**Kick-off: vertical take-off survey aircraft**

The state mapping agency is tendering for a battery-electric, unmanned survey aircraft that takes off and lands vertically and cruises on a wing. Its crews map forest and river valleys where there is no runway. We plan for 100 aircraft a year.

**What it must do**
- Fly for three hours with the agency's mapping camera (0.6 kg), at about 85 km/h.
- Carry other payloads of up to 8 kg on shorter flights.
- Weigh 30 kg at most at take-off, the limit of the agency's permit.
- Span 4.0 m at most. Nothing longer than 2.0 m in the van.
- Take a 3 g pull-up, a landing at 1 m/s, and 10 m/s of wind at take-off and landing.
- Work from -10 to 45 °C and in light rain.

**What it must fit**
- The camera is 96 × 82 mm and 100 mm high. It looks straight down through a 54 mm lens and has four M4 threads in its base, on 72 × 60 mm.
- The agency's chargers serve a 43.2 V (nominal) battery system.

**Crew**
- Two people put it together with no more than four hand tools.
- One person can cut the power to every propeller without reaching into a propeller disc.

**Money and shop**
The tender caps the price at 30,000 euro without camera, so it may cost us 15,000 euro to make. We are a small-series shop for plastics, wood and light metal. We have no laminating room, and the tooling budget is 20,000 euro for the whole aircraft. That rules out hard moulds.

## Design

## What 30 kg asks for

Coordinates: x to the left wing tip, y aft from the nose, z up from the ground.

- **Hover:** 30 kg is 294 N, or 74 N per rotor with four rotors. A 610 mm disc needs about 750 W ideally, and 1,080 W at the shaft with a figure of merit of 0.69. With 0.77 for motors and controllers, four of them draw about 130 A at 43 V.
- **Cruise:** 26.3 kg with an assumed glide ratio of 14 needs 18 N. At 23.6 m/s, and with 0.61 for propeller and motor, that is about 710 W, or 16.5 A.
- **Pull-up:** 3 g puts 883 N on the wing and 235 N on an 8 kg payload.
- **Landing:** 30 kg at 1 m/s is 15 J.

## Lifting and cruising with separate propellers

| Choice | Option | At the brief's limits | Result |
|---|---|---|---|
| Lift | Tail-sitter | 0.92 m² of wing stands across 10 m/s of wind: about 68 N, 23% of the weight | rejected |
| Lift | Tilting lift rotors | 198 mm of pitch needs 7,150 rpm to keep up with 23.6 m/s; the motors reach 6,300 | rejected |
| Lift | Four fixed rotors and a pusher | 2.6 kg of lift drives idle in cruise | chosen |
| Skins | Carbon laminate | no laminating room, and a mould for every half | rejected |
| Skins | Bare formed sheet | buckles at about 1.5 MPa (estimate); a 25 K rise against carbon spars alone gives 5 MPa | rejected |
| Skins | Formed sheet on poured foam | wrinkles near 19 MPa (0.5 × ∛(2,200 × 8 × 3)); the wings' foam weighs 0.5 kg | chosen |

The price and the tooling limit decide the skins. Formed ABS needs only simple tools. Wings and stabiliser are foamed; the skins of fuselage and booms stand on frames and formers instead.

## Keeping the balance with any payload

Each pack is 21.6 V, 30 Ah and 2.6 kg. Two in series give 43.2 V, and two such strings give 60 Ah. The packs stand just ahead of the spar. A second well over the spar takes one or two of them when the nose is heavy, which keeps the centre of mass at y = 560 to 590. The rotors' centre is at 622.

The mass goal is 24.1 kg with the camera. With sheet skins, leads, paint and glue I expect 25.7 kg without payload. That leaves 4.3 kg of payload on four packs. With 8 kg, one string flies alone at 28.5 kg. Its plugs are rated at 160 A and its packs at 150 A, against about 120 A in hover at that mass, rising to about 145 A when the packs are spent (36 V).

## Wings that slide onto one tube

A carbon joiner of 29.8 × 26 mm runs through the fuselage into both wings. At 3 g each panel lifts about 397 N, centred 726 mm from its root: 288 N·m / 1,092 mm³ = 264 MPa. Further out, a 20 × 17 mm tube leaves its bush at x = 600. There, 300 N × 500 mm / 375 mm³ = 400 MPa, so this tube must be ordered with most of its plies lengthwise.

A 10 mm pin ahead of the joiner sets the incidence, and one screw locks each wing.

## Booms that hold the motors upright

Each boom has a 30 × 30 × 1 mm square carbon tube. Full thrust at the rear motor gives 140 N × 388 mm / 1,085 mm³ = 50 MPa at the rear post. A bent aluminium channel on each end carries the motor. It sees 140 N × 173 mm / 599 mm³ = 40 MPa at the tube's end, and its floor takes the controller's heat. The booms are rolled 4° outward, which helps the rotors to yaw.

## Torque on each axis

| Axis | Needs | Has | Carried by |
|---|---|---|---|
| Lift rotor | 2.3 N·m in hover, 2.6 at the front with the balance at y = 560 | 2.8 rated, 4.5 peak | two 12 × 24 × 6 mm bearings, motor arm |
| Pusher | 0.9 N·m at 6,500 rpm | 2.5 rated, 4.5 peak | motor bearings, milled mount |
| Aileron, elevator | about 0.2 to 0.3 N·m at 20° | 0.6 rated, 1.1 peak | tubes in nylon bearings |
| Rudder | under 0.1 N·m at 25° | as above | 2 mm hinge wire |

Servo arms and horns are both 20 mm long, so the ratio stays 1:1 over the whole travel. The surface loads assume a hinge coefficient of 0.3.

## Landing on a spring and the fin

One 6 mm bow of 7075 aluminium lies under the belly, with a flat leg bolted to each end. At 450 N a foot, the bow sees 450 × 186 / 246 = 340 MPa at its screw holes. The leg sees 390 × 158 / 192 = 320 MPa where it leaves the bow. The fin's tip is the third foot and carries about 17% of the weight at rest.

## How the pieces are made

| Pieces | Material and process | What it asks of the shape |
|---|---|---|
| Skins, hatch | ABS sheet, 1 to 2 mm, vacuum-formed and routed | halves; 1.5° to 2° of draft on hull and booms |
| Frames, floors, most ribs | plywood, 3 to 6 mm, laser-cut | slots and tabs that set each other |
| Wing tips, fin, rudder, elevators, tail block, small blocks | PA12, sintered | a way out for powder where hollow |
| Legs, bow, root ribs, boom plates | 7075 sheet, laser-cut | bow bent at 36 mm radius |
| Motor arms | 5052 sheet, laser-cut and bent | 1.5 mm inner radii |
| Posts, boom bushes, motor mount | 6061, turned or milled | few set-ups |
| Spar bushes | phenolic laminate, turned | plain bores |
| Bus bars; gaskets | copper, tinned; foam; both laser-cut | flat outlines |

Carbon tubes, motors, propellers, controllers, servos, packs, plugs, autopilot and radio are bought.

## Leads and the stop button

Packs feed a solid-state main switch and two copper bars, and the leads are soldered to the bars. Two pairs of 10 AWG run to each wing, and one pair of 8 AWG to the tail. Plugs part the wings' leads at the wing roots and booms. Two hoses join the pitot to its sensor. The stop button is sunk under the nose, about 190 mm outside the nearest disc.

A plain stop lead could be broken without anyone knowing. So a 22 kΩ resistor across the button's contacts makes it a loop, fed with 3.3 V through 10 kΩ in the main switch. The autopilot reads 3.3 × 22/32 = 2.3 V on a whole loop, 3.3 V on a broken one and 0 V with the button pressed, and starts the motors only at 2.3 V. The switch opens below 1 V, so a break in flight doesn't open it.

## Building and servicing

Frames and floors slot together, then the shells close round them. Wings are bonded in a jig and foamed through the root rib. Controllers and motors go into the booms through the motor wells, and come out the same way. In the field the crew fits the joiner, two wings, two booms and the stabiliser with eight screws, then the elevator link and the five propellers. Packs and hatch follow, and the main switch is closed last.

## Check against the brief

| Target | Verdict |
|---|---|
| 30 kg at take-off | to be tested on the scales: I expect 26.3 kg with the camera and 28.5 kg with 8 kg on two packs; 4.3 kg on four packs uses up the whole 30 kg |
| Payload 8 kg | to be tested: mass and balance allow it, with half the energy and little more than an hour in the air; the bay must hold 235 N, and full thrust asks 4 × 80 = 320 A of one string, which gives 300 A for 10 s, so on one string the autopilot is set to cap all drives together at 300 A, and at 150 A after 10 s; that is only 3% above the 145 A of a hover on spent packs, so such a flight must land before they are spent, at a charge still to be worked out |
| Three hours with camera | to be tested: 54 of 60 Ah, including two minutes of hover but not the electronics, which take up to 34 W without the servos, or 2.4 Ah more; what the servos draw, and what the packs hold at -10 °C, must be worked out |
| 85 km/h | to be tested; lift coefficient 0.93 at 30 kg |
| Span 4.0 m; 2.0 m in the van | met: 3.6 m; fuselage 1.77 m |
| 3 g | to be tested; the 20 mm spar has the least margin |
| 1 m/s landing | to be tested: two legs take 15 J only with 33 mm of stroke, and I expect 24 to 33; at 24 a foot sees 450 × √(33/24) = 530 N and the bow 400 MPa (yield is about 500), so its screws and seat must be worked out for 530 N |
| 10 m/s wind | to be tested; full thrust is 1.9 times the weight, but on one string the 150 A cap leaves (150/120)^⅔ = 1.16 times after 10 s; whether that is enough in such wind must be worked out |
| -10 to 45 °C, light rain | to be tested; the cruise controller's heat sink lies open in the tail's side, and a sealed controller must replace it |
| Camera; 43.2 V chargers | camera fits: 58 mm port for its lens, screws on 72 × 60 mm, 21 mm free above it; that it looks straight down in cruise isn't shown, since it stands square to the wing's chord, which flies some degrees nose up at a lift coefficient of 0.82, so the seats in the bay cover must be tilted by an angle still to be worked out; each pack is 21.6 V, so a charging lead with two QS9 sockets, not in the model yet, must come with the aircraft and join the two packs of a string in series, as they fly: 2 × 21.6 = 43.2 V; the agency must still say which plug its chargers take |
| Two people, four tools | met on tools: 2, 3 and 4 mm keys, and a 13 mm spanner for the pusher's nut; two people to be tested |
| Power cut | met by radio; the button also lies outside the discs, but the arm reaches it between the two front ones, which are about 380 mm apart; the button must move to a wing tip, about 1 m from any disc, with a lead through the wing's plug, which needs two more signal contacts (the aileron takes three of its seven, the two controllers four); the button's seat in the tip and the lead's way through the foam are still to be worked out |
| 15,000 euro; 20,000 euro of tooling | not costed; served by formed skins, sintered small parts and bought tubes; parts, hours and tools must be priced before release, and the hours must show whether we can build 100 a year |

Weak spots:
- A stop lead that breaks in flight leaves the switch as it is, so that the aircraft doesn't fall. From then on only the radio cuts the power.
- The front discs pass about 4 mm ahead of the wing in plan. Blade bend and boom play have to be worked out against that gap.
- The pusher clears the ground by 35 mm, so the autopilot must be set to keep it stopped near the ground.
- The motor wells are open to rain, which drains through the pods past the controllers. Controllers and their plugs are therefore sealed to IP67.
- The aircraft cannot hover on three rotors. Four more lift drives would take the 8 kg flight from 28.5 to 31.1 kg, so take-off and landing need a circle clear of people, whose radius has to be worked out.

Open points, not yet in the model that follows:
- Holding up release: wing-tip button, clear circle, landing at 530 N, camera angle, sealed cruise controller, blade gap, pusher stop, servo draw, cold packs, costs and hours, the charging lead and the plug of the agency's chargers.
- Holding up only flights on one string: the charge kept for landing, and the thrust left in wind.

design.py (build123d, millimetres) builds the pieces and their assembly, and ends with product, the parts list, where each made piece names the folder of its shop programs. Its other words: bodies: what moves as one, the first standing still; joins: how the copies of a body hold; joints: a tree, each at 0 in the pose drawn; loops: pins that close a linkage; cables: drawn only; order: each copy with the way it comes from, and how far; show: about six seconds of the product at work; yearly: how many are made in a year; spec: the ratings, loads, sizes and flows of such a product; drives: what moves each axis; tools: tool points with their payload; balances: it walks, flies, swims or balances. Part 1 of 5:

FILE: design.py
"""Quadplane. x runs to the left wing tip, y aft from the nose, z up from the ground."""
import math
from bisect import bisect
from functools import cache
from itertools import accumulate

from build123d import *


LEFT, RIGHT, UPPER, LOWER = 1, -1, 1, -1
SEAM = 0.09  # half the glue line between two formed halves
BOND = 0.15  # glue line under a skin
SLIP = 0.15  # play of a bonded tube or tab
SLOT_PLAY = 1.2  # along a slot for the second of two pegs
GAP = 0.6  # round hatches, covers and moving surfaces
CORNER = 1.5  # left by the trimming cutter
LEAD_IN = 0.8
LAND = 0.8  # on a rim that would else run out to a knife edge
SEAM_LAP, SEAM_T, NOSE_CUT = 12.5, 0.25, 12  # glass tape behind each seam: half its width, its thickness, and how far ribs stand back from a leading edge for it

# Fuselage: y, half width, belly, widest line, back, and how far the chine stands out
HULL = [(0, 0, 236, 236, 236, 0), (40, 53, 191, 236, 280, 0), (140, 90, 148, 224, 328, 0), (290, 112, 126, 198, 358, 5),
        (450, 123, 119, 172, 368, 21), (620, 127, 119, 161, 368, 31), (780, 120, 129, 163, 357, 44), (900, 79, 144, 180, 346, 20),
        (1050, 53, 166, 214, 333, 5), (1250, 42, 196, 252, 319, 0), (1430, 39, 214, 268, 312, 0), (1600, 34, 226, 274, 308, 0)]
NOSE_Y, NOSE_Z, HULL_END = 8, HULL[0][2], HULL[-1][0]
HULL_FULLNESS, CHINE_HEIGHT = 2.5, 40
HULL_DRAFT = 1.5  # from the seam along back and belly
HULL_WALL, HATCH_WALL = 1.5, 1.4
ROOM = HULL_WALL + BOND
HATCH_Y, HATCH_Z = (125, 798), 292
HATCH_SCREW_X, HATCH_SCREW_Y, HATCH_SCREW_Z, HATCH_WELL = 39, 760, 339, 9
TAPE_Y, TAPE_Z = (400, 472), (275, 312)
PITOT_D, PITOT_Y, AIRSPEED = 6, (-66, 30), (24, 14, 20)
PUCK_Y, PUCK_Z, PUCK_D, PUCK_H, PUCK_NECK = 830, 358, 58, 15, 12
AERIAL_Y, AERIAL_Z, AERIAL_NECK, AERIAL_TIP = 1311, 200, 11, 23
SMA = 6.35  # SMA thread, 1/4-36
BUTTON_Y, BUTTON_Z, BUTTON_NECK, BUTTON_D, BUTTON_NUT, BUTTON_PANEL = 100, 166, 22, 12, (14, 3), 3  # the stop button, sunk into the nose from below

# Inside the fuselage
PLY, THIN_PLY, THICK_PLY = 4, 3, 6
BAY_FRAME_Y, TAIL_RING_Y = 292, (1040, 1250)
DRAIN_D, DRAIN_Y, REAR_DRAIN = 3, 540, (18, 625)  # one drain at the belly's lowest point, through the seam, and one on each side behind the spar
SEAM_STRIPS = {"Nose back": (UPPER, 24, 122), "Tail back": (UPPER, 840, 1420), "Nose belly": (LOWER, 24, 82), "Front belly": (LOWER, BAY_FRAME_Y + PLY, 428), "Middle belly": (LOWER, 494, 794), "Tail belly": (LOWER, 802, 1296)}
FLOOR_Z, FLOOR_TAB_X, TAB = 144, 28, 20
FLOOR_TOP, FLOOR_UNDER = FLOOR_Z + PLY / 2, FLOOR_Z - PLY / 2
GASKET_T, GASKET_W, GASKET_GAP, HATCH_STOP = 4, 4.5, 2.7, 12  # the foam is squeezed by a third when the hatch's two stops stand on the sill
SILL_TOP = HATCH_Z - GASKET_GAP
SILL_Z, SILL_TAB_X, OPENING_Y, OPENING_HALF, LEDGE, TONGUE = SILL_TOP - THICK_PLY / 2, 42, (158, 748), 76, 8, 40
PANEL_Z, PANEL_Y, CHEEK_X, CHEEK_Z, SPAR_BOX = 240, (544, 700), 89, (140, 200), 46
SIDE_CABLE_X, SIDE_CABLE_Z, SIDE_CABLE_D = 87, 211, 11
# The packs stand in the front well between foam pads, which take up 2 mm of scatter and swelling
PACK, PACK_ROOM, PAD = (72, 200, 82), 3, (20, 70, 4)
PACK_Y = BAY_FRAME_Y + PLY / 2 + PACK_ROOM + PACK[1] / 2
STOP_Y, BOX_X, BOX_LENGTH, BOX_HEIGHT, LEAD_NOTCH = 2 * PACK_Y - BAY_FRAME_Y, PACK[0] + 0.25 + PACK_ROOM + PLY / 2, 170, 110, 64
PAD_X, PAD_Z = 44, 219
STRAP_W, STRAP_T, STRAP_PITCH, STRAP_Z = 20, 1.5, 100, 217
# For balance, one or two packs go into the trim well over the spar instead, lying on their sides
TRIM_Y, TRIM_Z, TRIM_TOP, TRIM_END, TRIM_STRAP_Z, TRIM_PAD_Z = 643, 183, 298, 725, 254, 244
TRIM_X, TRIM_FRONT, TRIM_BACK = PACK[2] / 2 + PACK_ROOM + PLY / 2, TRIM_Y - PACK[1] / 2 - PACK_ROOM, TRIM_Y + PACK[1] / 2 + PACK_ROOM
TRIM_POST, TRIM_SCREW_X = (24, 10), 20
SOCKET_X, SOCKET_Y, QS9, QS9_PITCH, QS9_H = 60, (575, 632), (18, 36), 18, (-15, 3, 23)  # QS9 plugs, with 9 mm contacts
FUSE_Y, FUSE = 670, (12, 24, 11)
BAY_Y, BAY_Z, BAY_TILT, BAY_HALF, BAY_CORNER, BAY_SCREW, BAY_RING_T = 208, 157, 8, 75, 3, (30, 62), 6
CAMERA, CAMERA_Z, CAMERA_SCREWS, LENS_D = (96, 82, 100), 159, (72, 60), 54
LENS_PORT = LENS_D + 4
# Bus: the main switch and its two copper tabs, and the two bars; the leads are soldered to their edges
BUS_Z, BUS_W, BUS_T, SWITCH, SWITCH_Y, SWITCH_TABS = 156, 20, 3, (44, 44, 22), 648, (604, 682)
PLUS_BAR, MINUS_BAR, INLET_Y, PLUS_Y, MINUS_Y = (672, 707), (713, 745), 618, (687, 695, 703), (717, 725, 733, 741)
INLET_SCREW_Y, PLUS_SCREW_Y, MINUS_SCREW_Y, BLOCK_SCREW_Y = 611, (697,), (720, 738), (621, 680)
BOARD, BOARD_Z, BOARD_T, BOARD_HOLES, BOARD_CORNER, BOARD_POST = (110, 84), 226, 1.6, (100, 58), 3, 12
BOARD_PLUGS = {"supply": (30, 36), "tail": (-32, 37), "left": (50, 0), "right": (-50, 3.75), "pulses": (0, -37), "pilot": (24, -37), "sensor": (39, -37), "camera": (-37, -37), "radio": (-22, -37)}
TRAY_TOP, TRAY_Y, TRAY_HALF = SILL_TOP - THICK_PLY, (182, BAY_FRAME_Y - PLY / 2), 86
PILOT, PILOT_Y, RADIO, RADIO_AT, BACKUP, BACKUP_AT = (45, 95, 30), 236, (46, 26, 14), (40, 776), (22, 30, 10), (-60, 772)

# Legs: two flat struts under the ends of one springy bow. Where the bow's mid plane turns down, how far a leg slopes and sweeps forward
LEG_AT, LEG_SLOPE, LEG_SWEEP = (62, 464, 113), 30, 19
LEG_START, LEG_ROOT, LEG_BOLTS, LEG_T, LEG_W = 17, 48, (25, 40), 6, (32, 21)
BOW_Y, BOW_W, BOW_R, BOW_SCREW_X, BOW_SCREW_PITCH, BOW_LAND = 461, 52, 36, 42, 34, 12
NUT_PLATE, NUT_PLATE_Z = (16, 48, 5), 135
FOOT_WALL, FOOT_EDGE = 2.5, 3
FOOT_DROP = (LEG_W[1] / 2 + FOOT_WALL - FOOT_EDGE) * math.sin(math.radians(LEG_SLOPE)) + (LEG_T / 2 + FOOT_WALL - FOOT_EDGE) * math.cos(math.radians(LEG_SLOPE)) + FOOT_EDGE
LEG_END = (LEG_AT[2] - LEG_T * math.cos(math.radians(LEG_SLOPE)) - FOOT_DROP) / math.sin(math.radians(LEG_SLOPE)) / math.cos(math.radians(LEG_SWEEP))
BOW_SCREWS = [(BOW_SCREW_X, BOW_Y + side * BOW_SCREW_PITCH / 2) for side in (-1, 1)]

# Wing, about its chord plane
WING_Z, ROOT_X, PANEL_X = 157, 140, 1735
ROOT_EDGES, TIP_EDGES = (441, 772), (547, 737)  # leading and trailing edge of the room inside the skins
SKIN, SKIN_ROOM = 0.85, 0.5  # 1 mm sheet as it thins on the tool, and the room left over its free face
WING_SKIN = {UPPER: SKIN, LOWER: 1.0}  # the lower skin is formed from 1.2 mm sheet
# Sections in per cent of the chord; they are flat from the last station to the trailing edge
FOIL_STATIONS = (0, 1.25, 2.5, 5, 10, 20, 30, 40, 50, 60, 70)
WING_FOIL = {UPPER: (0, 2.1, 3.0, 4.3, 6.1, 8.1, 8.9, 8.9, 8.4, 7.3, 5.7), LOWER: (0, 1.4, 1.9, 2.5, 3.1, 3.5, 3.4, 3.1, 2.7, 2.2, 1.7)}
TAIL_FOIL = {side: (0, 1.5, 2.1, 2.9, 3.8, 4.6, 4.9, 4.8, 4.4, 3.8, 3.0) for side in (UPPER, LOWER)}
# Upturned tip: x, z, roll, leading edge, trailing edge, thickness as a share of the wing's
TIP_ROWS = [(PANEL_X + BOND, 0, 0, *TIP_EDGES, 1), (1748, 0, 6, 547, 737, 0.92), (1761, 3, 18, 547, 736, 0.78), (1773, 8, 33, 548, 735, 0.6), (1783, 17, 49, 551, 734, 0.44),
            (1790, 27, 62, 561, 733, 0.32), (1795, 37, 70, 589, 732, 0.26), (1798, 45, 72, 642, 731, 0.24), (1799, 51, 72, 708, 730, 0.3)]
TIP_WALL = 1.2
# Each shell swells out to the wing's root in one blend: how far it reaches over the hull ahead, aft, above and below, and how far its tail rises
BLEND_REACH, BLEND_RISE = (42, 72, 40, 11), 12
BLEND_TAIL, BLEND_RUN_OUT = 3, 3  # half the thickness of its trailing edge, and how far the tool runs on past the root
ROOT_BLOCK = (8, 2.5, 2.5)  # closes the blend's open end: depth of its rim, its web, and the walls of its bosses
LOCK_X, LOCK_Y, LOCK_SEAT, LOCK_WELL = 130, 614, 24, 8
# Inside the wing. Tubes: outside, bore, from x, to x, y, z
SPAR_Y, SPAR_Z = 575, 8.5
JOINER = (29.8, 26, -507.5, 507.5, SPAR_Y, SPAR_Z)  # ground, to slide in the bores of 30
BUFFER = (24.2, 3)  # an O-ring at each end of the joiner takes up the scatter of the lengths
CARRY_TUBE = (32, 30, -ROOT_X, ROOT_X, SPAR_Y, SPAR_Z)
ROOT_SPAR = (32, 30, ROOT_X, 600, SPAR_Y, SPAR_Z)  # it also takes two thirds of the boom's pitching torque, on its plies at 45 degrees
SPAR_BUSH = (29.9, 20.1, 510, 600, SPAR_Y, SPAR_Z)
MID_SPAR = (20, 17, 510, 1240, SPAR_Y, SPAR_Z)
OUTER_SPAR = (12, 10, 900, 1713, 597, 5)
WING_PIN = (10, 0, 125, 509, 487, 4)
RIB_X = dict(A=OUTER_SPAR[2] + THIN_PLY / 2, B=MID_SPAR[3] - THIN_PLY / 2, C=OUTER_SPAR[3] - THIN_PLY / 2)  # each flush with the end of a spar
ROOT_RIB_T, BOOM_RIB_X, BOOM_RIB_Y, BOOM_PLATE_T, TIP_SPIGOT, BUSH_CHAMFER = 6, (481, 505), (477, 716), 4, 20, 0.5
FITTING_Z, LUG_W, LUG_T, LUG_PLAY, LUG_SHOULDER = 6, 14, 5, 1, (8, 26)
ROOT_PLUG_Y, BOOM_PLUG_Y, BOOM_PLUG_Z, SERVO_LEAD_Y = 660, 645, 30.5, 681
COUPLER, COUPLER_NOSE, COUPLER_SOCKET_H, COUPLER_PLUG_H, COUPLER_PINS = (13, 48), (9, 42), 18, 8, (-15, -7, 7, 15)  # wing connector with four 6 mm bullet contacts
COUPLER_DEPTH, COUPLER_PLAY, COUPLER_OUTLET = 10, 1, 13.5
# Aileron: a wedge of one section, from its hinge to the trailing edge
AILERON_X, AILERON_LENGTH, AILERON_CHORD, AILERON_TUBE, AILERON_TRAVEL = 975, 758, 54, 8, 20
AILERON_RIBS, JOURNAL, COVE, WEB_AHEAD = 4, 10, 5.2, 11
AILERON_ROD = (3, 2, 0, AILERON_LENGTH - 1, 22, 0)  # keeps horn and ribs in line on the tube
AILERON_STRIP = (15, 230, 250)  # tape behind its nose: width, length, pitch
HANGER_W, HANGER_NECK, HANGER_NOTCH, HANGER_PITCH, NOTCH_AHEAD = 4, 3.2, 7, 240, 4.6
UPPER_SLOPE, LOWER_SLOPE = (math.degrees(math.atan(WING_FOIL[side][-1] / (100 - FOIL_STATIONS[-1]))) for side in (UPPER, LOWER))
WEDGE, DROOP = (UPPER_SLOPE + LOWER_SLOPE) / 2, (UPPER_SLOPE - LOWER_SLOPE) / 2
TRAIL_SWEEP = math.degrees(math.atan((TIP_EDGES[1] - ROOT_EDGES[1]) / (PANEL_X - ROOT_X)))
AILERON_R = AILERON_CHORD * math.sin(math.radians(WEDGE))

# Servo linkage, the same at all four surfaces: x along the output from the arm's face, y toward the hinge, z into the skin
ARM, LINK, HORN_T, BALL_AT, BALL_LENGTH = 20, 60, 3, 4.5, 7
SERVO_X, SERVO_Y, SERVO_T, SPLINE = (-40, -5), (-6, 24), 10, 5.9  # 25-tooth spline
SERVO_LUGS = [(-26, -10), (-26, 28)]
COVER_X, COVER_Y, COVER_Z = (-47, 8), (-17, 35), (-7.5, -5.1)
COVER_SCREWS = [(x, y) for x in (-43.5, 4.5) for y in (-13.5, 31.5)]

# Stabiliser, about its chord plane
STAB_Z, STAB_X = 309, 555
STAB_ROOT, STAB_TIP = (1432, 1603), (1452, 1556)
STAB_TIP_ROWS = [(STAB_X + BOND, 0, 0, *STAB_TIP, 1), (566, 0, 5, 1453, 1555, 0.92), (576, 2, 16, 1459, 1553, 0.76), (584, 5, 28, 1476, 1551, 0.58), (590, 8, 36, 1520, 1548, 0.5)]
STAB_SCREW_Y, STAB_SEAT, INSERT_Z = (1455, 1558), 3, 299
STAB_SPAR = (8, 6, -429, 429, 1484, 0)
ELEVATOR_X, ELEVATOR_Y, ELEVATOR_R, ELEVATOR_TRAVEL, ELEVATOR_ARM_DIP = (39, 418), 1530, (7.5, 4.8), 20, 35
ELEVATOR_TUBE, ELEVATOR_WEB, ELEVATOR_HANGER_X = (5, 3, -429, 429, ELEVATOR_Y, 0), 10, 228
ELEVATOR_GAP, ELEVATOR_PIN_X, ELEVATOR_PIN = (0.8, 2), 47, (2, 14)  # each half is pinned at its inner end, and its length scatters at the outer one
SADDLE_Y, SADDLE_Z = 1425, 298

# Fin: z, leading edge, trailing edge, thickness
FIN_ROWS = [(0, 1460, 1560, 11), (10, 1451, 1561, 12), (30, 1445, 1562, 13), (65, 1439, 1565, 14), (100, 1433, 1567, 15), (135, 1425, 1570, 15),
            (165, 1412, 1572, 15), (185, 1396, 1574, 18), (203, 1368, 1575, 26), (228, 1316, 1577, 44)]
FIN_FLAT, FIN_WALL, FIN_PEG_Y, FIN_PEG = 1506, 1.2, (1450, 1550), (14, 10)
FIN_DRAIN = (1516, 13)  # rain that gets into the tail runs down the hollow fin, and leaves on the left, just over its solid foot
RUDDER_Y, RUDDER_Z, RUDDER_R, RUDDER_TRAIL, RUDDER_TRAVEL, RUDDER_HORN_Z = 1532, (4, 183), (3.7, 5.4), (1560, 1574), 25, 155
KNUCKLE_Z, KNUCKLE, HINGE_WIRE, HINGE_WIRE_Z = (30, 125), 6, 2, (5, 197)

# Cruise drive
THRUST_Z, MOUNT_FLANGE, MOUNT_D, MOUNT_PLUG, MOUNT_WALL = 277, 4, 54, (44, 40, 20), 4
MOUNT_SCREW_Y, MOUNT_SCREW_Z, MOUNT_SCREW_X, PUSH_PCD = 1590, (THRUST_Z - 8, THRUST_Z + 8), 29, 30
PUSH_MOTOR_D, PUSH_MOTOR_L, PUSH_SEAT, PUSH_HUB, PUSH_SHAFT, PUSH_ANGLE = 63, 48, 64, 16, 8, 5.5
PUSH_BOLT_PCD, PUSH_FLANGE = 24, 9  # four screws drive the propeller, so that it puts no torque on its nut
PUSH_ESC, PUSH_ESC_AT = (36, 76, 19), (-17, 1469, 268)
ESC_SCREWS, ESC_BODY = 50, 10

# Booms and lift drives; each boom is rolled outward, which helps the rotors to yaw
BOOM_X, BOOM_Z, BOOM_ROLL, BOOM_HALF = 490, 119, 4, 25
ROTOR_Y, BOOM_SCREW_Y = (154, 1090), (517, 702)  # the front discs lie wholly ahead of the wing
# A boom is one body from pod to pod. Each end, from the motor's axis toward the wing: y, half width, underside, top, how full the top is
POD_ROWS = [(-74, 3, 2, 6, 2.2), (-70, 12, -2, 8, 2.3), (-56, 27, -11, 10, 2.8), (-36, 40, -18, 11, 3.4), (-12, 47, -21, 12, 3.6), (4, 48, -22, 13, 3.6), (30, 44, -23, 16, 3.2),
            (60, 35, -24, 20, 2.8), (95, 28, -25, 24, 2.4), (150, BOOM_HALF, -BOOM_HALF, BOOM_HALF, 2.2), (236, BOOM_HALF, -BOOM_HALF, BOOM_HALF, 2.2)]
# Between them its back rises to the leading edge, and lies along the wing's underside: y, top, how full
PYLON_ROWS = [(420, 28, 2.3), (450, 33, 2.5), (482, 27.2, 2.8), (520, 25.2, 3), (560, 25.5, 3), (620, 27.8, 3), (700, 31.8, 2.8), (765, 35, 2.6), (810, 30, 2.4)]
BOOM_SEAM_Z, BOOM_FULLNESS, BOOM_WALL, BOOM_LAP = 4, 2.2, 0.9, 8  # where its two skins meet, how full the lower one is, their wall, and half the tape behind the seam
BOOM_DRAFT = 2  # from the seam
MOTOR_Z, LIFT_MOTOR_D, LIFT_SEAT, LIFT_PCD, LIFT_HUB, PROP_PILOT, PROP_PCD, CLAMP_T = 8, 86, 34, 32, 9, 10, 20, 2.5
MOTOR_WELL, MOTOR_WELL_Y = (LIFT_MOTOR_D + 2, LIFT_MOTOR_D + 5), 1.5
# Inside the boom. A square carbon tube takes the bending, and keeps both motors upright: side, wall, corner, length
BOOM_SPAR = (30, 1, 2, 590)
POST_D, POST_TOP, POST_SADDLE, POST_SADDLE_Z, BOOM_SEAT = 12, 42, (38, 18), (-5, 17.5), 46
BOOM_BUSH, BOOM_BUSH_Z, BOOM_BUSH_BORES = (18, 6.5), (35.5, 45), (12.1, 13)  # the front post locates the boom, and the rear one has room for the scatter of their pitch
# A motor arm is a channel on each end of the tube. It carries the motor on two lips, and the controller on its floor, whose heat it takes
CHANNEL_T, CHANNEL_Y, CHANNEL_TOP, CHANNEL_RISE_Y = 1.5, (-20, 220), 12, 120
CHANNEL_HALF = BOOM_SPAR[0] / 2 + SLIP
PLATE, PLATE_T, PLATE_SCREWS, PLATE_BORE, PHASE_Y = (60, 40), 6, (48, 26), 18, 27
LIP_Z = MOTOR_Z - PLATE_T
LIFT_ESC, LIFT_ESC_Y, ESC_PLUG = (28, 72, 17), 94, (22, 9, 8)
FORMER_Y, FORMER_NOTCH = (52, 230), 24
BOOM_LEAD_Z = 20.3
ROTORS = {"front left": (LEFT, 0, -1, 99), "front right": (RIGHT, 0, 1, 72), "rear left": (LEFT, 1, 1, 120), "rear right": (RIGHT, 1, -1, 27)}
# Blades: share of the radius, chord, thickness, how far the middle of the chord trails
LIFT_BLADE = [(0.03, 22, 7, 0), (0.11, 27, 7, 0), (0.2, 46, 6, 5), (0.3, 59, 5, 8), (0.42, 59, 4.5, 7), (0.56, 52, 4, 5), (0.7, 44, 3.2, 3), (0.84, 34, 2.4, 1), (0.95, 26, 1.8, 0), (1, 17, 1.2, 0)]
LIFT_PROP_D, LIFT_PITCH, LIFT_CONE = 610, 198, 5  # 24 x 7.8 inch
PUSH_BLADE = [(0.04, 24, 13, 0), (0.13, 25, 13, 0), (0.24, 32, 10, 1), (0.36, 38, 7.5, 2), (0.48, 40, 6, 2), (0.6, 39, 5, 2), (0.72, 35, 4.2, 1), (0.83, 30, 3.4, 0), (0.93, 23, 2.5, 0), (1, 15, 1.6, 0)]
PUSH_PROP_D, PUSH_PITCH = 483, 254  # 19 inch

# Holes
CLEAR = {2.2: 2.4, 2.9: 3.2, 3: 3.4, 4: 4.5, 5: 5.5}
PILOT_HOLE = {2.2: 1.8, 2.9: 2.4}
INSERT_HOLE, INSERT_LENGTH, TEE_HOLE = 5, 8, 5.5
MIN = (Align.CENTER, Align.CENTER, Align.MIN)
MAX = (Align.CENTER, Align.CENTER, Align.MAX)


# ---------------------------------------------------------------- Outer forms

def fair(knots, values):
    """The fair curve (a natural spline) through values at knots, as a function."""
    h = [b - a for a, b in zip(knots, knots[1:])]
    rate = [(b - a) / step for a, b, step in zip(values, values[1:], h)]
    upper, rest = [0.0], [0.0]
    for k in range(1, len(h)):
        pivot = 2 * (h[k - 1] + h[k]) - h[k - 1] * upper[-1]
        rest.append((6 * (rate[k] - rate[k - 1]) - h[k - 1] * rest[-1]) / pivot)
        upper.append(h[k] / pivot)
    bend = [0.0]
    for u, r in zip(upper[::-1], rest[::-1]):
        bend.insert(0, r - u * bend[0])

    def at(s):
        k = min(max(bisect(knots, s) - 1, 0), len(h) - 1)
        t = (s - knots[k]) / h[k]
        return (1 - t) * values[k] + t * values[k + 1] - h[k] ** 2 / 6 * t * (1 - t) * ((2 - t) * bend[k] + (1 + t) * bend[k + 1])
    return at


def refined(rows, count):
    """More rows, on fair curves through the given ones."""
    lines = [fair(range(len(rows)), column) for column in zip(*rows)]
    return [tuple(line((len(rows) - 1) * k / (count - 1)) for line in lines) for k in range(count)]


def between(a, b, t):
    return tuple(u + (v - u) * t for u, v in zip(a, b))


def spread(first, last, count):
    return [first + (last - first) * k / (count - 1) for k in range(count)]


def polar(radius, degrees):
    return radius * math.cos(math.radians(degrees)), radius * math.sin(math.radians(degrees))


def curve(points, **ends):
    return Edge.make_spline([Vector(p) for p in points], parameters=list(range(len(points))), **ends)


def ring(points):
    return Wire([Edge.make_spline([Vector(p) for p in points], periodic=True, parameters=list(range(len(points) + 1)))])


def closed(*parts):
    """A wire through edges and points, with straight lines across the gaps between them."""
    ends = [(p @ 0, p @ 1) if isinstance(p, Edge) else (Vector(p), Vector(p)) for p in parts]
    links = [Edge.make_line(a[1], b[0]) if (a[1] - b[0]).length > 1e-6 else None for a, b in zip(ends, ends[1:] + ends[:1])]
    return Wire([e for pair in zip(parts, links) for e in pair if isinstance(e, Edge)])


def brick(xs, ys, zs):
    return Solid.make_box(*(abs(b - a) for a, b in (xs, ys, zs)), Plane(origin=(min(xs), min(ys), min(zs))))


def rod(d, start, end):
    way = Vector(end) - Vector(start)
    return Solid.make_cylinder(d / 2, way.length, Plane(origin=start, z_dir=way))


def about(middle, size):
    return middle - size / 2, middle + size / 2


def remove(*solids):
    add(list(solids), mode=Mode.SUBTRACT)


def keep(solid):
    add(solid, mode=Mode.INTERSECT)


def handed(part, hand):
    return part if hand == LEFT else mirror(part, Plane.YZ)


HULL_LINES = [fair([math.sqrt(row[0]) for row in HULL], column) for column in list(zip(*HULL))[1:]]
HULL_STATIONS = [NOSE_Y + (HULL_END - NOSE_Y) * (0.03 * u + 1.94 * u ** 2 - 0.97 * u ** 3) for u in (k / 40 for k in range(41))]


def hull_spot(y, angle):
    """x and z of the outer skin at y; the angle runs from 0 on the back to pi under the belly."""
    width, belly, widest, back, chine = (line(math.sqrt(y)) for line in HULL_LINES)
    sin, cos = math.sin(angle), math.cos(angle)
    full = (abs(sin) ** HULL_FULLNESS + abs(cos) ** HULL_FULLNESS) ** (-1 / HULL_FULLNESS)
    rise = cos * full * (back - widest if cos > 0 else widest - belly)
    x = sin * full * (width - chine + chine * (1 + (rise / CHINE_HEIGHT) ** 2) ** -1.5)
    return x, widest + rise - x * cos * full * math.tan(math.radians(HULL_DRAFT))


def hull_flank(y, z):
    """x of the outer skin at y and z."""
    low, high = 0, math.pi
    for _ in range(30):
        middle = (low + high) / 2
        low, high = (middle, high) if hull_spot(y, middle)[1] > z else (low, middle)
    return hull_spot(y, low)[0]


@cache
def hull_outline(y, inset=0.0, steps=32):
    """Evenly spaced (x, z) from the back to the belly on the left side, lying inset under the outer skin."""
    fine = [hull_spot(y, math.pi * k / 240) for k in range(241)]
    run = [0, *accumulate(math.dist(a, b) for a, b in zip(fine, fine[1:]))]
    points = []
    for i in range(steps + 1):
        k = min(bisect(run, s := run[-1] * i / steps) - 1, 239)
        angle = math.pi / 240 * (k + (s - run[k]) / (run[k + 1] - run[k]))
        (x, z), (x0, z0), (x1, z1), (x2, z2) = (hull_spot(y + dy, angle + da) for dy, da in ((0, 0), (0, -0.01), (0, 0.01), (0.01, 0)))
        side = math.hypot(x1 - x0, z1 - z0)
        nx, nz = (z0 - z1) / side, (x1 - x0) / side
        depth = inset * math.hypot(1, ((x2 - x) * nx + (z2 - z) * nz) / 0.01)
        points.append((x - nx * depth if 0 < i < steps else SEAM, z - nz * depth))
    return points


def hull_half(y, z, inset=0.0):
    """Half the width at y and z; nothing above the back or under the belly."""
    points = hull_outline(y, inset, 128)
    return next((a[0] + (b[0] - a[0]) * (z - a[1]) / (b[1] - a[1]) for a, b in zip(points, points[1:]) if a[1] >= z > b[1]), 0)


def all_round(points):
    """Both sides of a half outline, starting low on the right."""
    whole = [(0, points[0][1]), *points[1:-1], (0, points[-1][1]), *((-x, z) for x, z in points[-2:0:-1])]
    start = len(whole) * 5 // 8
    return whole[start:] + whole[:start]


@cache
def hull(y0, y1, inset=0.0):
    """The fuselage as a solid, from a little before y0 to a little behind y1."""
    count = max(11, round((y1 - y0) / 28))
    stations = [y0 - 8 + (y1 - y0 + 16) * k / count for k in range(count + 1)]
    return Solid.make_loft([ring([(x, y, z) for x, z in all_round(hull_outline(y, inset))]) for y in stations])


def frame_face(y, thick=PLY):
    """What fits inside the shells at both faces of a frame, as (x, z)."""
    front, back = (hull_outline(y + dy, ROOM) for dy in about(0, thick))
    points = []
    for k, (a, b) in enumerate(zip(front, back)):
        (x0, z0), (x1, z1) = front[max(k - 1, 0)], front[min(k + 1, len(front) - 1)]
        side = math.hypot(x1 - x0, z1 - z0)
        nx, nz = (z0 - z1) / side, (x1 - x0) / side
        shrink = min(0, (b[0] - a[0]) * nx + (b[1] - a[1]) * nz)
        points.append((a[0] + nx * shrink, a[1] + nz * shrink))
    return Face(ring(all_round(points)))


def waterline(half, y0, y1):
    """A plate between y0 and y1 whose half width is half(y)."""
    side = [(half(y), y) for y in (y0 + (y1 - y0) * k / 14 for k in range(15))]
    return Face(closed(curve(side), curve([(-x, y) for x, y in side[::-1]])))


def foil_side(foil, edges, side, grow=0.0, fat=1.0):
    """(y, z) along the upper or lower side of a section from nose to tail, grown by so much."""
    lead, trail = edges
    chord, flat = trail - lead, FOIL_STATIONS[-1]
    knots = [*FOIL_STATIONS, flat + 10, flat + 20, 100]
    line = fair([math.sqrt(s) for s in knots], [*foil[side], *(foil[side][-1] * (100 - s) / (100 - flat) for s in knots[-3:])])
    points = []
    for root in (k / 2 for k in range(21)):
        dy, dz = 2 * root, fat * (line(root + 0.01) - line(root - 0.01)) / 0.02
        size, tail = math.hypot(dy, dz), 0.6 * max(grow, 0) * (root == 10)
        points.append((lead + chord * root ** 2 / 100 + (tail * dy - grow * dz) / size, side * (fat * chord * line(root) / 100 + (grow * dy + tail * dz) / size)))
    return points


def foil_height(foil, edges, side, y, grow=0.0):
    ys, zs = zip(*foil_side(foil, edges, side, grow))
    return fair([math.sqrt(v - ys[0]) for v in ys], zs)(math.sqrt(min(max(y, ys[0]), ys[-1]) - ys[0]))


def foil_wire(foil, edges, grow=0.0, fat=1.0):
    """A whole section as (y, z). One that lies inside the skins stops short of the trailing edge."""
    upper, lower = (foil_side(foil, edges, side, grow, fat)[:None if grow > 0 else -1] for side in (UPPER, LOWER))
    return closed(curve(upper[::-1]), curve(lower))


def skin_wire(foil, edges, side, wall=SKIN):
    outer, inner = (foil_side(foil, edges, side, grow) for grow in (wall, 0))
    return closed(curve(outer), (outer[-1][0], 0), curve(inner[::-1]))


def nose_line(foil, edges, grow):
    """(y, z) round a section's nose, as far as the tape behind its seam reaches."""
    upper, lower = (curve(foil_side(foil, edges, side, grow)) for side in (UPPER, LOWER))
    return [tuple(line @ (s / line.length))[:2] for line, run in ((upper, spread(SEAM_LAP, 0, 7)), (lower, spread(0, SEAM_LAP, 7)[1:])) for s in run]


def strip_wire(foil, edges):
    return closed(curve(nose_line(foil, edges, -0.02)), curve(nose_line(foil, edges, -0.02 - SEAM_T)[::-1]))


def core_wire(foil, edges):
    """The room inside the skins and the tape."""
    upper, lower = (curve(foil_side(foil, edges, side, -0.03)[:-1]) for side in (UPPER, LOWER))
    upper, lower = ([tuple(line @ (start + (1 - start) * t ** 1.5))[:2] for t in spread(0, 1, 18)] for line in (upper, lower) for start in [(SEAM_LAP + 0.5) / line.length])
    return closed(curve(upper[::-1]), curve(nose_line(foil, edges, -0.04 - SEAM_T)), curve(lower))


def spanwise(x):
    """The place of a section (y, z) at x."""
    return Location(Plane.YZ.offset(x))


def crosswise(y):
    """The place of a frame (x, z) at y."""
    return Location(Plane.XZ.offset(-y))


def wing_edges(x):
    return between(ROOT_EDGES, TIP_EDGES, (x - ROOT_X) / (PANEL_X - ROOT_X))


def stab_edges(x):
    return between(STAB_ROOT, STAB_TIP, abs(x) / STAB_X)


def wing_solid(x0, x1, grow):
    return Solid.make_loft([spanwise(x) * foil_wire(WING_FOIL, wing_edges(x), grow) for x in (x0, x1)], ruled=True)


def stab_solid(stations, grow):
    return Solid.make_loft([spanwise(x) * foil_wire(TAIL_FOIL, stab_edges(x), grow) for x in stations], ruled=True)


def tip_solid(foil, rows, wall=0.0):
    return Solid.make_loft([Pos(x, 0, z) * Rot(0, -roll, 0) * spanwise(0) * foil_wire(foil, (lead, trail), SKIN + SEAM - wall, fat) for x, z, roll, lead, trail, fat in rows])


@cache
def root_spot(angle):
    """y and z round the outside of the wing's root: 0 is the leading edge, and the upper side comes first. Its tail is round."""
    grow, share, side = SKIN + SEAM, (1 - math.cos(angle)) / 2, UPPER if math.sin(angle) > 0 else LOWER
    lead, trail = ROOT_EDGES[0] - grow, ROOT_EDGES[1] + BLEND_TAIL
    y = lead + (trail - lead) * share
    height = math.hypot(foil_height(WING_FOIL, ROOT_EDGES, side, y, grow), BLEND_TAIL * share ** 12)
    return y, WING_Z + side * height * math.tanh(math.sqrt(max(trail - y, 0) / (0.6 * BLEND_TAIL)))


def blend_spot(angle, t):
    """A point of the blend; t runs from 0 at the wing to 1 where it has become the hull, and beyond that it sinks under the skin."""
    (y0, z0), (ahead, aft, above, below), cos, sin = root_spot(angle), BLEND_REACH, math.cos(angle), math.sin(angle)
    out, rear = 0.12 * t + 0.88 * t * t, (1 - cos) / 2
    y = y0 + out * (aft * rear - ahead * (1 - rear))
    z = z0 + out * (sin * (above + below + (above - below) * sin) / 2 + out * BLEND_RISE * (0.4 + 0.6 * rear) * cos ** 4)
    proud = (1 - t) * (1.1 - t) / 1.1 - 2 * max(t - 1, 0) ** 2
    return Vector(hull_flank(y, z) + (ROOT_X + BLEND_RUN_OUT - hull_flank(y0, z0)) * proud, y, z)


BLEND_ANGLES = [turn + 0.3 * math.sin(turn) for turn in spread(-math.pi / 2, 3 * math.pi / 2, 97)]
BLEND_PANELS = [BLEND_ANGLES[k:k + 17] for k in range(0, 96, 16)]


def under_blend(angle, t, inset):
    round_it, along = blend_spot(angle + 0.005, t) - blend_spot(angle - 0.005, t), blend_spot(angle, t + 0.005) - blend_spot(angle, t - 0.005)
    point = blend_spot(angle, t) - round_it.cross(along).normalized() * inset
    return point if t else Vector(ROOT_X + BLEND_RUN_OUT, point.Y, point.Z)


@cache
def blend_solid(inset=0.0):
    """The wing's root on the left side, lying inset under the outer skin; its foot is buried in the fuselage."""
    def outline(point):
        return Wire([curve([point(angle) for angle in panel]) for panel in BLEND_PANELS])
    rings = [outline(lambda angle: under_blend(angle, t, inset)) for t in spread(0, 1.2, 13)]
    foot = outline(lambda angle: (ROOT_X / 2, *between((SPAR_Y, CHEEK_Z[1]), tuple(under_blend(angle, 1.2, inset))[1:], 0.5)))
    return Solid(Shell([Face(rings[0]), *Shell.make_loft(rings).faces(), *Shell.make_loft([rings[-1], foot], ruled=True).faces(), Face(foot)])).fix()


def teardrop(radius, length, tail):
    """A control surface's section: a round nose about the origin, and flat flanks to a trailing edge that is tail thick."""
    lean = math.degrees(math.asin(radius / math.hypot(length, tail / 2)) - math.atan2(tail / 2, length))
    return closed(Edge.make_three_point_arc(polar(radius, 90 - lean), (-radius, 0), polar(radius, lean - 90)), (length, -tail / 2), (length, tail / 2))


def fin_solid(rows, wall=0.0):
    """A round nose, parallel flanks and a wedge."""
    wires = []
    for z, lead, trail, thick in rows:
        half, nose = thick / 2 - wall, lead + 0.45 * (FIN_FLAT - lead)
        flank = [(half * math.sin(a), nose - (nose - lead - 3 * wall) * math.cos(a)) for a in (k * math.pi / 12 for k in range(1, 7))]
        flank += [(half, nose + (FIN_FLAT - nose) * t) for t in (0.25, 0.5, 0.75)]
        flank += [(0.7 + (half - 0.7) * share, FIN_FLAT + (trail - 9 * wall - FIN_FLAT) * t) for t, share in ((0, 0.97), (0.2, 0.82), (0.4, 0.63), (0.6, 0.42), (0.8, 0.21), (1, 0))]
        wires.append(closed(curve([(x, y, z) for x, y in flank[::-1]] + [(0, lead + 3 * wall, z)] + [(-x, y, z) for x, y in flank])))
    return Solid.make_loft(wires)


def eased(knots, values):
    """A curve through values at knots that never overshoots them, as a function."""
    rates = [(v - u) / (b - a) for a, b, u, v in zip(knots, knots[1:], values, values[1:])]
    slopes = [rates[0], *(2 * p * q / (p + q) if p * q > 0 else 0 for p, q in zip(rates, rates[1:])), rates[-1]]

    def at(s):
        k = min(max(bisect(knots, s) - 1, 0), len(rates) - 1)
        h = knots[k + 1] - knots[k]
        t = (s - knots[k]) / h
        return (1 - t) ** 2 * ((1 + 2 * t) * values[k] + t * h * slopes[k]) + t * t * ((3 - 2 * t) * values[k + 1] - (1 - t) * h * slopes[k + 1])
    return at


BOOM_ROWS = [*((ROTOR_Y[0] + y, *row) for y, *row in POD_ROWS), *((y, BOOM_HALF, -BOOM_HALF, *row) for y, *row in PYLON_ROWS), *((ROTOR_Y[1] - y, *row) for y, *row in POD_ROWS[::-1])]
BOOM_LINES = [eased([row[0] for row in BOOM_ROWS], column) for column in list(zip(*BOOM_ROWS))[1:]]


def boom_stations(inset=0.0):
    """Evenly spaced along the middle, and closer round both noses."""
    first, last = BOOM_ROWS[0][0] + inset, BOOM_ROWS[-1][0] - inset
    nose = [0, *accumulate(1.5 * k for k in range(1, 8))]
    return [*(first + y for y in nose[:-1]), *spread(first + nose[-1], last - nose[-1], 84), *(last - y for y in nose[-2::-1])]


def boom_size(y, side, inset):
    """Half the width at the seam, the height from there, and the fullness of the upper or lower half, lying inset under the skin."""
    def less(line, sign, datum):
        return sign * (line(y) - datum) - inset * min(math.hypot(1, (line(y + 0.1) - line(y - 0.1)) / 0.2), 2)
    width, under, top, full = BOOM_LINES
    return less(width, 1, 0), less(top if side == UPPER else under, side, BOOM_SEAM_Z), full(y) if side == UPPER else BOOM_FULLNESS


def boom_spot(half, height, power, rise):
    """Half the width at so much of a rise from the seam."""
    return (half - rise * math.tan(math.radians(BOOM_DRAFT))) * max(1 - (rise / height) ** power, 0) ** (1 / power)


def boom_outline(y, side, inset=0.0):
    """(x, z) over the upper or lower half, from seam to seam."""
    half, height, power = boom_size(y, side, inset)
    points = []
    for cos, sin in (polar(1, angle) for angle in spread(180, 0, 21)):
        full = (abs(cos) ** power + abs(sin) ** power) ** (-1 / power)
        rise = SEAM + (height - SEAM) * abs(sin) * full
        points.append(((half - rise * math.tan(math.radians(BOOM_DRAFT))) * cos * full, BOOM_SEAM_Z + side * rise))
    return points


def boom_half(side, inset=0.0):
    """The upper or lower half as a solid; the room inside it reaches past the seam."""
    wires = []
    for y in boom_stations(inset):
        points = [(x, y, z) for x, z in boom_outline(y, side, inset)]
        wires.append(closed(curve(points), *((x, y, z - side) for x, y, z in (points[-1], points[0]) if inset)))
    return Solid.make_loft(wires)


def blade(rows, diameter, pitch, cone, hand):
    """Along +x, with its thrust toward +z; hand 1 turns anticlockwise seen from +z."""
    wires = []
    for share, chord, thick, trails in rows:
        r = share * diameter / 2
        twist = math.atan(pitch / (2 * math.pi * r)) * min(1, max(0, share - 0.07) / 0.17)
        outline = [(chord * c / 2 - trails, thick / 2 * s * (1 + 0.4 * c)) for c, s in (polar(1, 30 * k + 180) for k in range(12))]
        wires.append(ring([(r, hand * (a * math.cos(twist) - b * math.sin(twist)), a * math.sin(twist) + b * math.cos(twist) + cone * share ** 2) for a, b in outline]))
    return Solid.make_loft(wires)


# ---------------------------------------------------------------- Places, on the left side

WING, STAB = Pos(0, 0, WING_Z), Pos(0, 0, STAB_Z)
BOOM = Pos(BOOM_X, 0, BOOM_Z) * Rot(0, BOOM_ROLL, 0)
BOOM_IN_WING = WING.inverse() * BOOM
PODS = [BOOM * Pos(0, ROTOR_Y[0], 0), BOOM * Pos(0, ROTOR_Y[1], 0) * Rot(0, 0, 180)]
BAY = Pos(0, BAY_Y, BAY_Z) * Rot(-BAY_TILT, 0, 0)
BOW_END = Pos(LEG_AT) * Rot(0, LEG_SLOPE, 0)
LEG = BOW_END * Pos(0, 0, -LEG_T) * Rot(0, 0, -LEG_SWEEP)
POWER_BOARD = Pos(0, HATCH_Y[1] - PLY / 2 - BOARD_POST, BOARD_Z) * Rot(90, 0, 0)
THRUST = Pos(0, HULL_END + MOUNT_FLANGE, THRUST_Z) * Rot(-90, 0, 0)
SPAR_FRAME_Y = about(SPAR_Y, SPAR_BOX)
ROOT_JOINT = Pos(ROOT_X, ROOT_PLUG_Y, WING_Z + FITTING_Z) * Rot(0, 90, 0)
BOOM_JOINT = BOOM * Pos(0, BOOM_PLUG_Y, BOOM_PLUG_Z) * Rot(0, 180, 0)
TRAILING_EDGE = Pos(AILERON_X, wing_edges(AILERON_X)[1] - AILERON_CHORD, 0) * Rot(0, 0, TRAIL_SWEEP)  # under the hinge, in the chord plane
AILERON_IN_WING = TRAILING_EDGE * Pos(0, AILERON_CHORD, 0) * Rot(-DROOP, 0, 0) * Pos(0, -AILERON_CHORD, 0)
AILERON = WING * AILERON_IN_WING
SERVO_IN_WING = AILERON_IN_WING * Pos(HORN_T, 0, 0) * Rot(WEDGE, 0, 0) * Pos(0, -LINK, 0)


def mirrored(place, flip="x"):
    """The same place on the other side, for a piece that is symmetric across its own axis flip, or mirrored across x."""
    plane = Plane(place)
    origin, x, z = (Vector(-v.X, v.Y, v.Z) for v in (plane.origin, plane.x_dir, plane.z_dir))
    return Location(Plane(origin, x * (-1 if flip == "x" else 1), z * (-1 if flip == "z" else 1)))


def both(*places, flip="x"):
    """Left, right, left, right and so on."""
    return [p for place in places for p in (place, mirrored(place, flip))]


def spot(place, x=0, y=0, z=0):
    return tuple((place * Pos(x, y, z)).position)


def bolt_circle(pcd, first=0):
    return [polar(pcd / 2, first + 90 * k) for k in range(4)]


def corners(width, length):
    return [(x, y) for x in about(0, width) for y in about(0, length)]


# Linkages: left aileron, right aileron, elevator, rudder. x runs along the servo's output, y to the hinge.
FLIP = Rot(0, 180, 0)
RUDDER_MOUNT = Pos(0, RUDDER_Y - LINK, RUDDER_HORN_Z) * Rot(0, 90, 0)
COVER_PLACES = [*both(WING * SERVO_IN_WING), RUDDER_MOUNT]
ELEVATOR_SERVO = Pos(-ELEVATOR_X[0] - HORN_T, ELEVATOR_Y, STAB_Z - LINK) * FLIP
SERVOS = [COVER_PLACES[0], COVER_PLACES[1] * FLIP, ELEVATOR_SERVO, COVER_PLACES[2] * FLIP]
LINKAGES = [SERVOS[0], SERVOS[1], ELEVATOR_SERVO * Rot(-90, 0, 0), SERVOS[3]]
ARMS = [place * Rot(angle, 0, 0) for place, angle in zip(LINKAGES, (0, 180, 180 + ELEVATOR_ARM_DIP, 180))]  # each arm points along -z
ARM_TIPS = [place * Pos(Vector(spot(place.inverse() * arm, z=-ARM))) for place, arm in zip(LINKAGES, ARMS)]
OUTWARD = Rot(0, 90, 0)  # turns z onto x


# ---------------------------------------------------------------- Fuselage

def side_cutter(y0, y1, z0, z1, place=Pos(), radius=CORNER):
    """What the trimming cutter takes out, straight across the fuselage."""
    with BuildPart() as cutter:
        with BuildSketch(Plane.YZ):
            with Locations(((y0 + y1) / 2, (z0 + z1) / 2)):
                RectangleRounded(y1 - y0, z1 - z0, radius)
        extrude(amount=ROOT_X, both=True)
    return place * cutter.part


# Openings in the shells' sides: y0, y1, z0, z1; and round ones: diameter, y, z
ESC_WINDOW = (*about(PUSH_ESC_AT[1], PUSH_ESC[1] + 2 * GAP), *about(PUSH_ESC_AT[2], PUSH_ESC[0] + 2 * GAP))
SERVO_WINDOW = (ELEVATOR_Y + SERVO_Y[0] - GAP, ELEVATOR_Y + SERVO_Y[1] + GAP, *about(STAB_Z - LINK, SERVO_T + 2 * GAP))
SHELL_WINDOWS = {LEFT: [], RIGHT: [ESC_WINDOW, SERVO_WINDOW]}
SHELL_BORES = [(9, MOUNT_SCREW_Y, z) for z in MOUNT_SCREW_Z]
BLEND_Y = (ROOT_EDGES[0] - 2 * BLEND_REACH[0], ROOT_EDGES[1] + 2 * BLEND_REACH[1])
# Holes through back (1) and belly (-1): diameter, x, y
SHELL_HOLES = [(PUCK_NECK + 0.5, 0, PUCK_Y, UPPER), (AERIAL_NECK + 0.5, 0, AERIAL_Y, LOWER), (BUTTON_NECK + 0.5, 0, BUTTON_Y, LOWER), *((d + 0.5, 0, y, LOWER) for d, y in zip(FIN_PEG, FIN_PEG_Y)),
               *((6.5, x, y, LOWER) for x, y in BOW_SCREWS), (DRAIN_D, 0, DRAIN_Y, LOWER), (DRAIN_D, *REAR_DRAIN, LOWER)]


def keel_z(y, side):
    return hull_spot(y, 0 if side == UPPER else math.pi)[1]


@cache
def shell_blank():
    sections = [closed(*(curve([(x, y, z) for x, z in hull_outline(y, inset)[::way]]) for inset, way in ((0, 1), (HULL_WALL, -1)))) for y in HULL_STATIONS]
    with BuildPart() as shell:
        add(Solid.make_loft(sections))
        add((blend_solid() - hull(*BLEND_Y, HULL_WALL / 2)) & brick((0, ROOT_X), BLEND_Y, (0, HATCH_Z)))
        remove(blend_solid(HULL_WALL), rod(LOCK_WELL + GAP, (LOCK_X, LOCK_Y, WING_Z + LOCK_SEAT), (LOCK_X, LOCK_Y, HATCH_Z)))
        remove(side_cutter(*HATCH_Y, HATCH_Z, 400), side_cutter(-BAY_HALF, BAY_HALF, -50, 0, BAY, BAY_CORNER), side_cutter(SADDLE_Y, HULL_END + 10, SADDLE_Z, 330),
               *(rod(d, (0, y, z), (ROOT_X, y, z)) for d, y, z in SHELL_BORES),
               *(rod(d, (x, y, keel_z(y, side) - 12), (x, y, keel_z(y, side) + 12)) for d, x, y, side in SHELL_HOLES))
    return shell.part


def make_shell(hand):
    with BuildPart() as shell:
        add(shell_blank())
        for opening in SHELL_WINDOWS[hand]:
            remove(side_cutter(*opening))
    return handed(shell.part, hand)


def seam_line(y, side, inset):
    """(x, z) across the seam along back or belly, as wide as the tape."""
    points = hull_outline(y, inset, 128)[::side]
    run = [0, *accumulate(math.dist(a, b) for a, b in zip(points, points[1:]))]
    half = [between(points[k], points[k + 1], (s - run[k]) / (run[k + 1] - run[k])) for s in spread(0, SEAM_LAP, 4)[1:] for k in [bisect(run, s) - 1]]
    return [*((-x, z) for x, z in half[::-1]), (0, points[0][1]), *half]


def make_seam_strip(side, y0, y1):
    with BuildPart() as strip:
        add(Solid.make_loft([closed(*(curve([(x, y, z) for x, z in seam_line(y, side, HULL_WALL + inset)[::way]]) for inset, way in ((0.08, 1), (0.08 + SEAM_T, -1))))
                             for y in spread(y0, y1, max(7, round((y1 - y0) / 30)))]))
        if y0 < DRAIN_Y < y1:
            remove(rod(DRAIN_D, (0, DRAIN_Y, 0), (0, DRAIN_Y, FLOOR_Z)))
    return strip.part


def seam_notches(y, *sides):
    """Let the tape pass a frame, and water run to the drains."""
    for side in sides:
        depth = side * min(side * seam_line(y + dy, side, ROOM + 1)[0][1] for dy in about(0, PLY))
        window(0, depth + side * 10, 100, 20, 0.5)


def make_nose_cap():
    with BuildPart() as cap:
        add(Solid.make_loft([ring([(x, y, z - NOSE_Z) for x, z in all_round(hull_outline(y))]) for y in ((NOSE_Y - BOND - LAND) * share ** 2 for share in (0.2, 0.4, 0.6, 0.8, 1))]))
        extrude(cap.faces().sort_by(Axis.Y)[-1], LAND)
        with BuildSketch(Plane.XZ.offset(-NOSE_Y + 2 * BOND)):  # spigot
            add(Face(ring([(x, z - NOSE_Z) for x, z in all_round(hull_outline(NOSE_Y - BOND, ROOM))])))
        extrude(amount=-4)
        add(rod(14, (0, NOSE_Y, 0), (0, 22, 0)))
        remove(rod(PITOT_D + 0.1, (0, -1, 0), (0, 23, 0)))
    return cap.part


def make_hatch():
    with BuildPart() as hatch:
        add(hull(*HATCH_Y))
        keep(brick((-ROOT_X, ROOT_X), (HATCH_Y[0] + GAP, HATCH_Y[1] - GAP), (HATCH_Z + GAP, 400)))
        remove(hull(*HATCH_Y, HATCH_WALL))
        remove(*(rod(HATCH_WELL, (x, HATCH_SCREW_Y, HATCH_Z), (x, HATCH_SCREW_Y, 400)) for x in (-HATCH_SCREW_X, HATCH_SCREW_X)))
    return hatch.part


def hatch_opening(grow=0.0):
    halves = [min(hull_half(y, HATCH_Z + THIN_PLY, ROOM) - LEDGE, OPENING_HALF) + grow for y in spread(*OPENING_Y, 15)]
    side = list(zip(halves, spread(OPENING_Y[0] - grow, OPENING_Y[1] + grow, 15)))
    return Face(closed(curve(side), curve([(-x, y) for x, y in side[::-1]])))


def make_hatch_gasket():
    with BuildPart() as gasket:
        with BuildSketch():
            add(hatch_opening(0.5 + GASKET_W))
            add(hatch_opening(0.5), mode=Mode.SUBTRACT)
        extrude(amount=GASKET_T / 2, both=True)
    return gasket.part

def make_hatch_frame():
    start = HATCH_Y[0] + PLY / 2 + GAP
    with BuildPart() as frame:
        with BuildSketch():
            add(waterline(lambda y: hull_half(y, HATCH_Z + THIN_PLY, HATCH_WALL + BOND), start, HATCH_Y[1] - PLY / 2 - 2 * GAP))
            with Locations((0, start)):
                RectangleRounded(TONGUE, 16, 3)
            add(hatch_opening(), mode=Mode.SUBTRACT)
            with Locations((-HATCH_SCREW_X, HATCH_SCREW_Y), (HATCH_SCREW_X, HATCH_SCREW_Y)):
                Circle(HATCH_STOP / 2 + SLIP, mode=Mode.SUBTRACT)
        extrude(amount=THIN_PLY / 2, both=True)
    return frame.part


def make_hatch_former():  # carries the two screws down to the sill, outside the gasket
    foot = HATCH_Z + THIN_PLY
    with BuildPart() as former:
        with BuildSketch(Plane.XY.offset(foot)):
            with Locations((0, HATCH_SCREW_Y)):
                Rectangle(2 * HATCH_SCREW_X, 2.5)
                with GridLocations(2 * HATCH_SCREW_X, 0, 2, 1):
                    Circle(7.5)
        extrude(amount=80)
        keep(hull(HATCH_SCREW_Y - 60, HATCH_SCREW_Y + 40, HATCH_WALL + BOND))
        with Locations(*[(x, HATCH_SCREW_Y, SILL_TOP) for x in (-HATCH_SCREW_X, HATCH_SCREW_X)]):
            Cylinder(HATCH_STOP / 2, foot - SILL_TOP, align=MIN)
            Cylinder(3, 1.5, align=MIN, mode=Mode.SUBTRACT)
        with Locations(*[(x, HATCH_SCREW_Y, HATCH_SCREW_Z) for x in (-HATCH_SCREW_X, HATCH_SCREW_X)]):
            Cylinder(HATCH_WELL / 2, 30, align=MIN, mode=Mode.SUBTRACT)
            Cylinder(CLEAR[4] / 2, 60, align=MAX, mode=Mode.SUBTRACT)
        remove(rod(36, (0, HATCH_SCREW_Y - 5, foot + 28), (0, HATCH_SCREW_Y + 5, foot + 28)))
    return former.part


def tab_slots(spacing, z, thick):
    with Locations((-spacing, z), (spacing, z)):
        Rectangle(TAB + SLIP, thick + SLIP, mode=Mode.SUBTRACT)


def end_tabs(spacing, *ys):
    with Locations(*[(x, y) for x in (-spacing, spacing) for y in ys]):
        Rectangle(TAB, 2 * PLY)


def window(x, z, width, height, radius):
    with Locations((x, z)):
        RectangleRounded(width, height, radius, mode=Mode.SUBTRACT)


def open_top(web_z, half):
    """Leaves a web up to web_z, and two arms that carry the sill."""
    with Locations((0, SILL_Z - THICK_PLY / 2)):
        Rectangle(300, 200, align=(Align.CENTER, Align.MIN), mode=Mode.SUBTRACT)
    window(0, web_z + 50, 2 * half, 100, CORNER)
    with Locations((-SIDE_CABLE_X, SIDE_CABLE_Z), (SIDE_CABLE_X, SIDE_CABLE_Z)):
        Circle(SIDE_CABLE_D / 2, mode=Mode.SUBTRACT)


def make_nose_frame():
    with BuildPart() as frame:
        with BuildSketch():
            add(frame_face(HATCH_Y[0]))
            window(0, 196, 104, 48, 18)
            window(0, 264, 116, 26, 10)
            window(0, HATCH_Z - 0.5, TONGUE + 1, 7.6, 0.5)
            tab_slots(SILL_TAB_X, SILL_Z, THICK_PLY)
        extrude(amount=PLY / 2, both=True)
    return frame.part


def make_bay_frame():  # the packs' front stop
    with BuildPart() as frame:
        with BuildSketch():
            add(frame_face(BAY_FRAME_Y))
            open_top(255, OPENING_HALF)
            for x, width in ((0, 60), (-66, 16), (66, 16)):
                window(x, 200, width, 80, 7)
            tab_slots(FLOOR_TAB_X, FLOOR_Z, PLY)
        extrude(amount=PLY / 2, both=True)
    return frame.part


def make_spar_frame(y):
    with BuildPart() as frame:
        with BuildSketch():
            add(frame_face(y))
            open_top(PANEL_Z, OPENING_HALF)
            window(0, TRIM_Z + 50, 2 * TRIM_X + PLY + SLIP, 100, 0.1)  # for the trim well
            for side in (LEFT, RIGHT):
                window(side * 66, 211, 22, 42, 5)  # for the packs' leads
            seam_notches(y, LOWER)
            tab_slots(FLOOR_TAB_X, FLOOR_Z, PLY)
            with Locations(*[(x, z) for x in (-CHEEK_X, CHEEK_X) for z in CHEEK_TABS]):
                Rectangle(THICK_PLY + SLIP, TAB + SLIP, mode=Mode.SUBTRACT)
        extrude(amount=PLY / 2, both=True)
    return frame.part


CHEEK_TABS = (CHEEK_Z[0] + TAB / 2, CHEEK_Z[1] - TAB / 2)


def make_spar_cheek():  # takes the wing's lift from the tube into the frames
    with BuildPart() as cheek:
        with BuildSketch():
            with Locations((0, sum(CHEEK_Z) / 2)):
                Rectangle(SPAR_BOX - PLY, CHEEK_Z[1] - CHEEK_Z[0])
            with Locations(*[(0, z) for z in CHEEK_TABS]):
                Rectangle(SPAR_BOX + PLY, TAB)
            with Locations((0, WING_Z + SPAR_Z)):
                Circle((CARRY_TUBE[0] + SLIP) / 2, mode=Mode.SUBTRACT)
        extrude(amount=THICK_PLY / 2, both=True)
    return cheek.part


def make_rear_frame():
    with BuildPart() as frame:
        with BuildSketch():
            add(frame_face(HATCH_Y[1]))
            window(0, 219, 76, 120, 12)
            with Locations(*[(x, BOARD_Z + z) for x, z in corners(*BOARD_HOLES)]):
                Circle(CLEAR[3] / 2, mode=Mode.SUBTRACT)
            window(0, 320, 50, 30, 12)
            tab_slots(FLOOR_TAB_X, FLOOR_Z, PLY)
            tab_slots(SILL_TAB_X, SILL_Z, THICK_PLY)
        extrude(amount=PLY / 2, both=True)
    return frame.part


def make_tail_ring(y):
    belly, back = keel_z(y, LOWER), keel_z(y, UPPER)
    with BuildPart() as frame:
        with BuildSketch():
            add(frame_face(y))
            with Locations((0, (belly + back) / 2)):
                Ellipse(hull_half(y, (belly + back) / 2) - 11, (back - belly) / 2 - 14, mode=Mode.SUBTRACT)
            seam_notches(y, UPPER, LOWER)
        extrude(amount=PLY / 2, both=True)
    return frame.part


def floor_plate(y0, y1, glue=BOND):
    add(waterline(lambda y: hull_half(y, FLOOR_UNDER, HULL_WALL + glue), y0, y1))
    end_tabs(FLOOR_TAB_X, y0, y1)


def make_battery_floor():
    with BuildPart() as floor:
        with BuildSketch():
            floor_plate(BAY_FRAME_Y + PLY / 2, SPAR_FRAME_Y[0] - PLY / 2, 0)  # its edges stand on the shells, in a fillet of glue
            tab_slots(FLOOR_TAB_X, STOP_Y, PLY)
            with Locations((0, PACK_Y)):
                with GridLocations(2 * BOX_X, STRAP_PITCH, 2, 2):
                    Rectangle(PLY + SLIP, TAB + SLIP, mode=Mode.SUBTRACT)
            for side in (LEFT, RIGHT):
                window(side * PACK[0] / 2, 364, 44, 100, 12)
        extrude(amount=PLY / 2, both=True)
    return floor.part


def make_pack_stop():
    with BuildPart() as stop:
        with BuildSketch():
            Trapezoid(2 * PACK[0], BOX_HEIGHT, 83, align=(Align.CENTER, Align.MIN))
            end_tabs(FLOOR_TAB_X, 0)
            window(0, BOX_HEIGHT, LEAD_NOTCH, 150, 12)  # open at the top, so that the lower packs lift out with their leads
        extrude(amount=PLY / 2, both=True)
    return stop.part


def strap_slots(middle, z):
    for y in about(middle, STRAP_PITCH):
        window(y, z - 2, STRAP_W + 3, 4, 1)


def make_pack_cheek():
    with BuildPart() as cheek:
        with BuildSketch():
            Trapezoid(BOX_LENGTH, BOX_HEIGHT, 80, align=(Align.CENTER, Align.MIN))
            end_tabs(STRAP_PITCH / 2, 0)
            strap_slots(0, STRAP_Z - FLOOR_TOP)
            for y in about(0, 80):
                window(y, 31, 52, 40, 12)
        extrude(amount=PLY / 2, both=True)
    return cheek.part
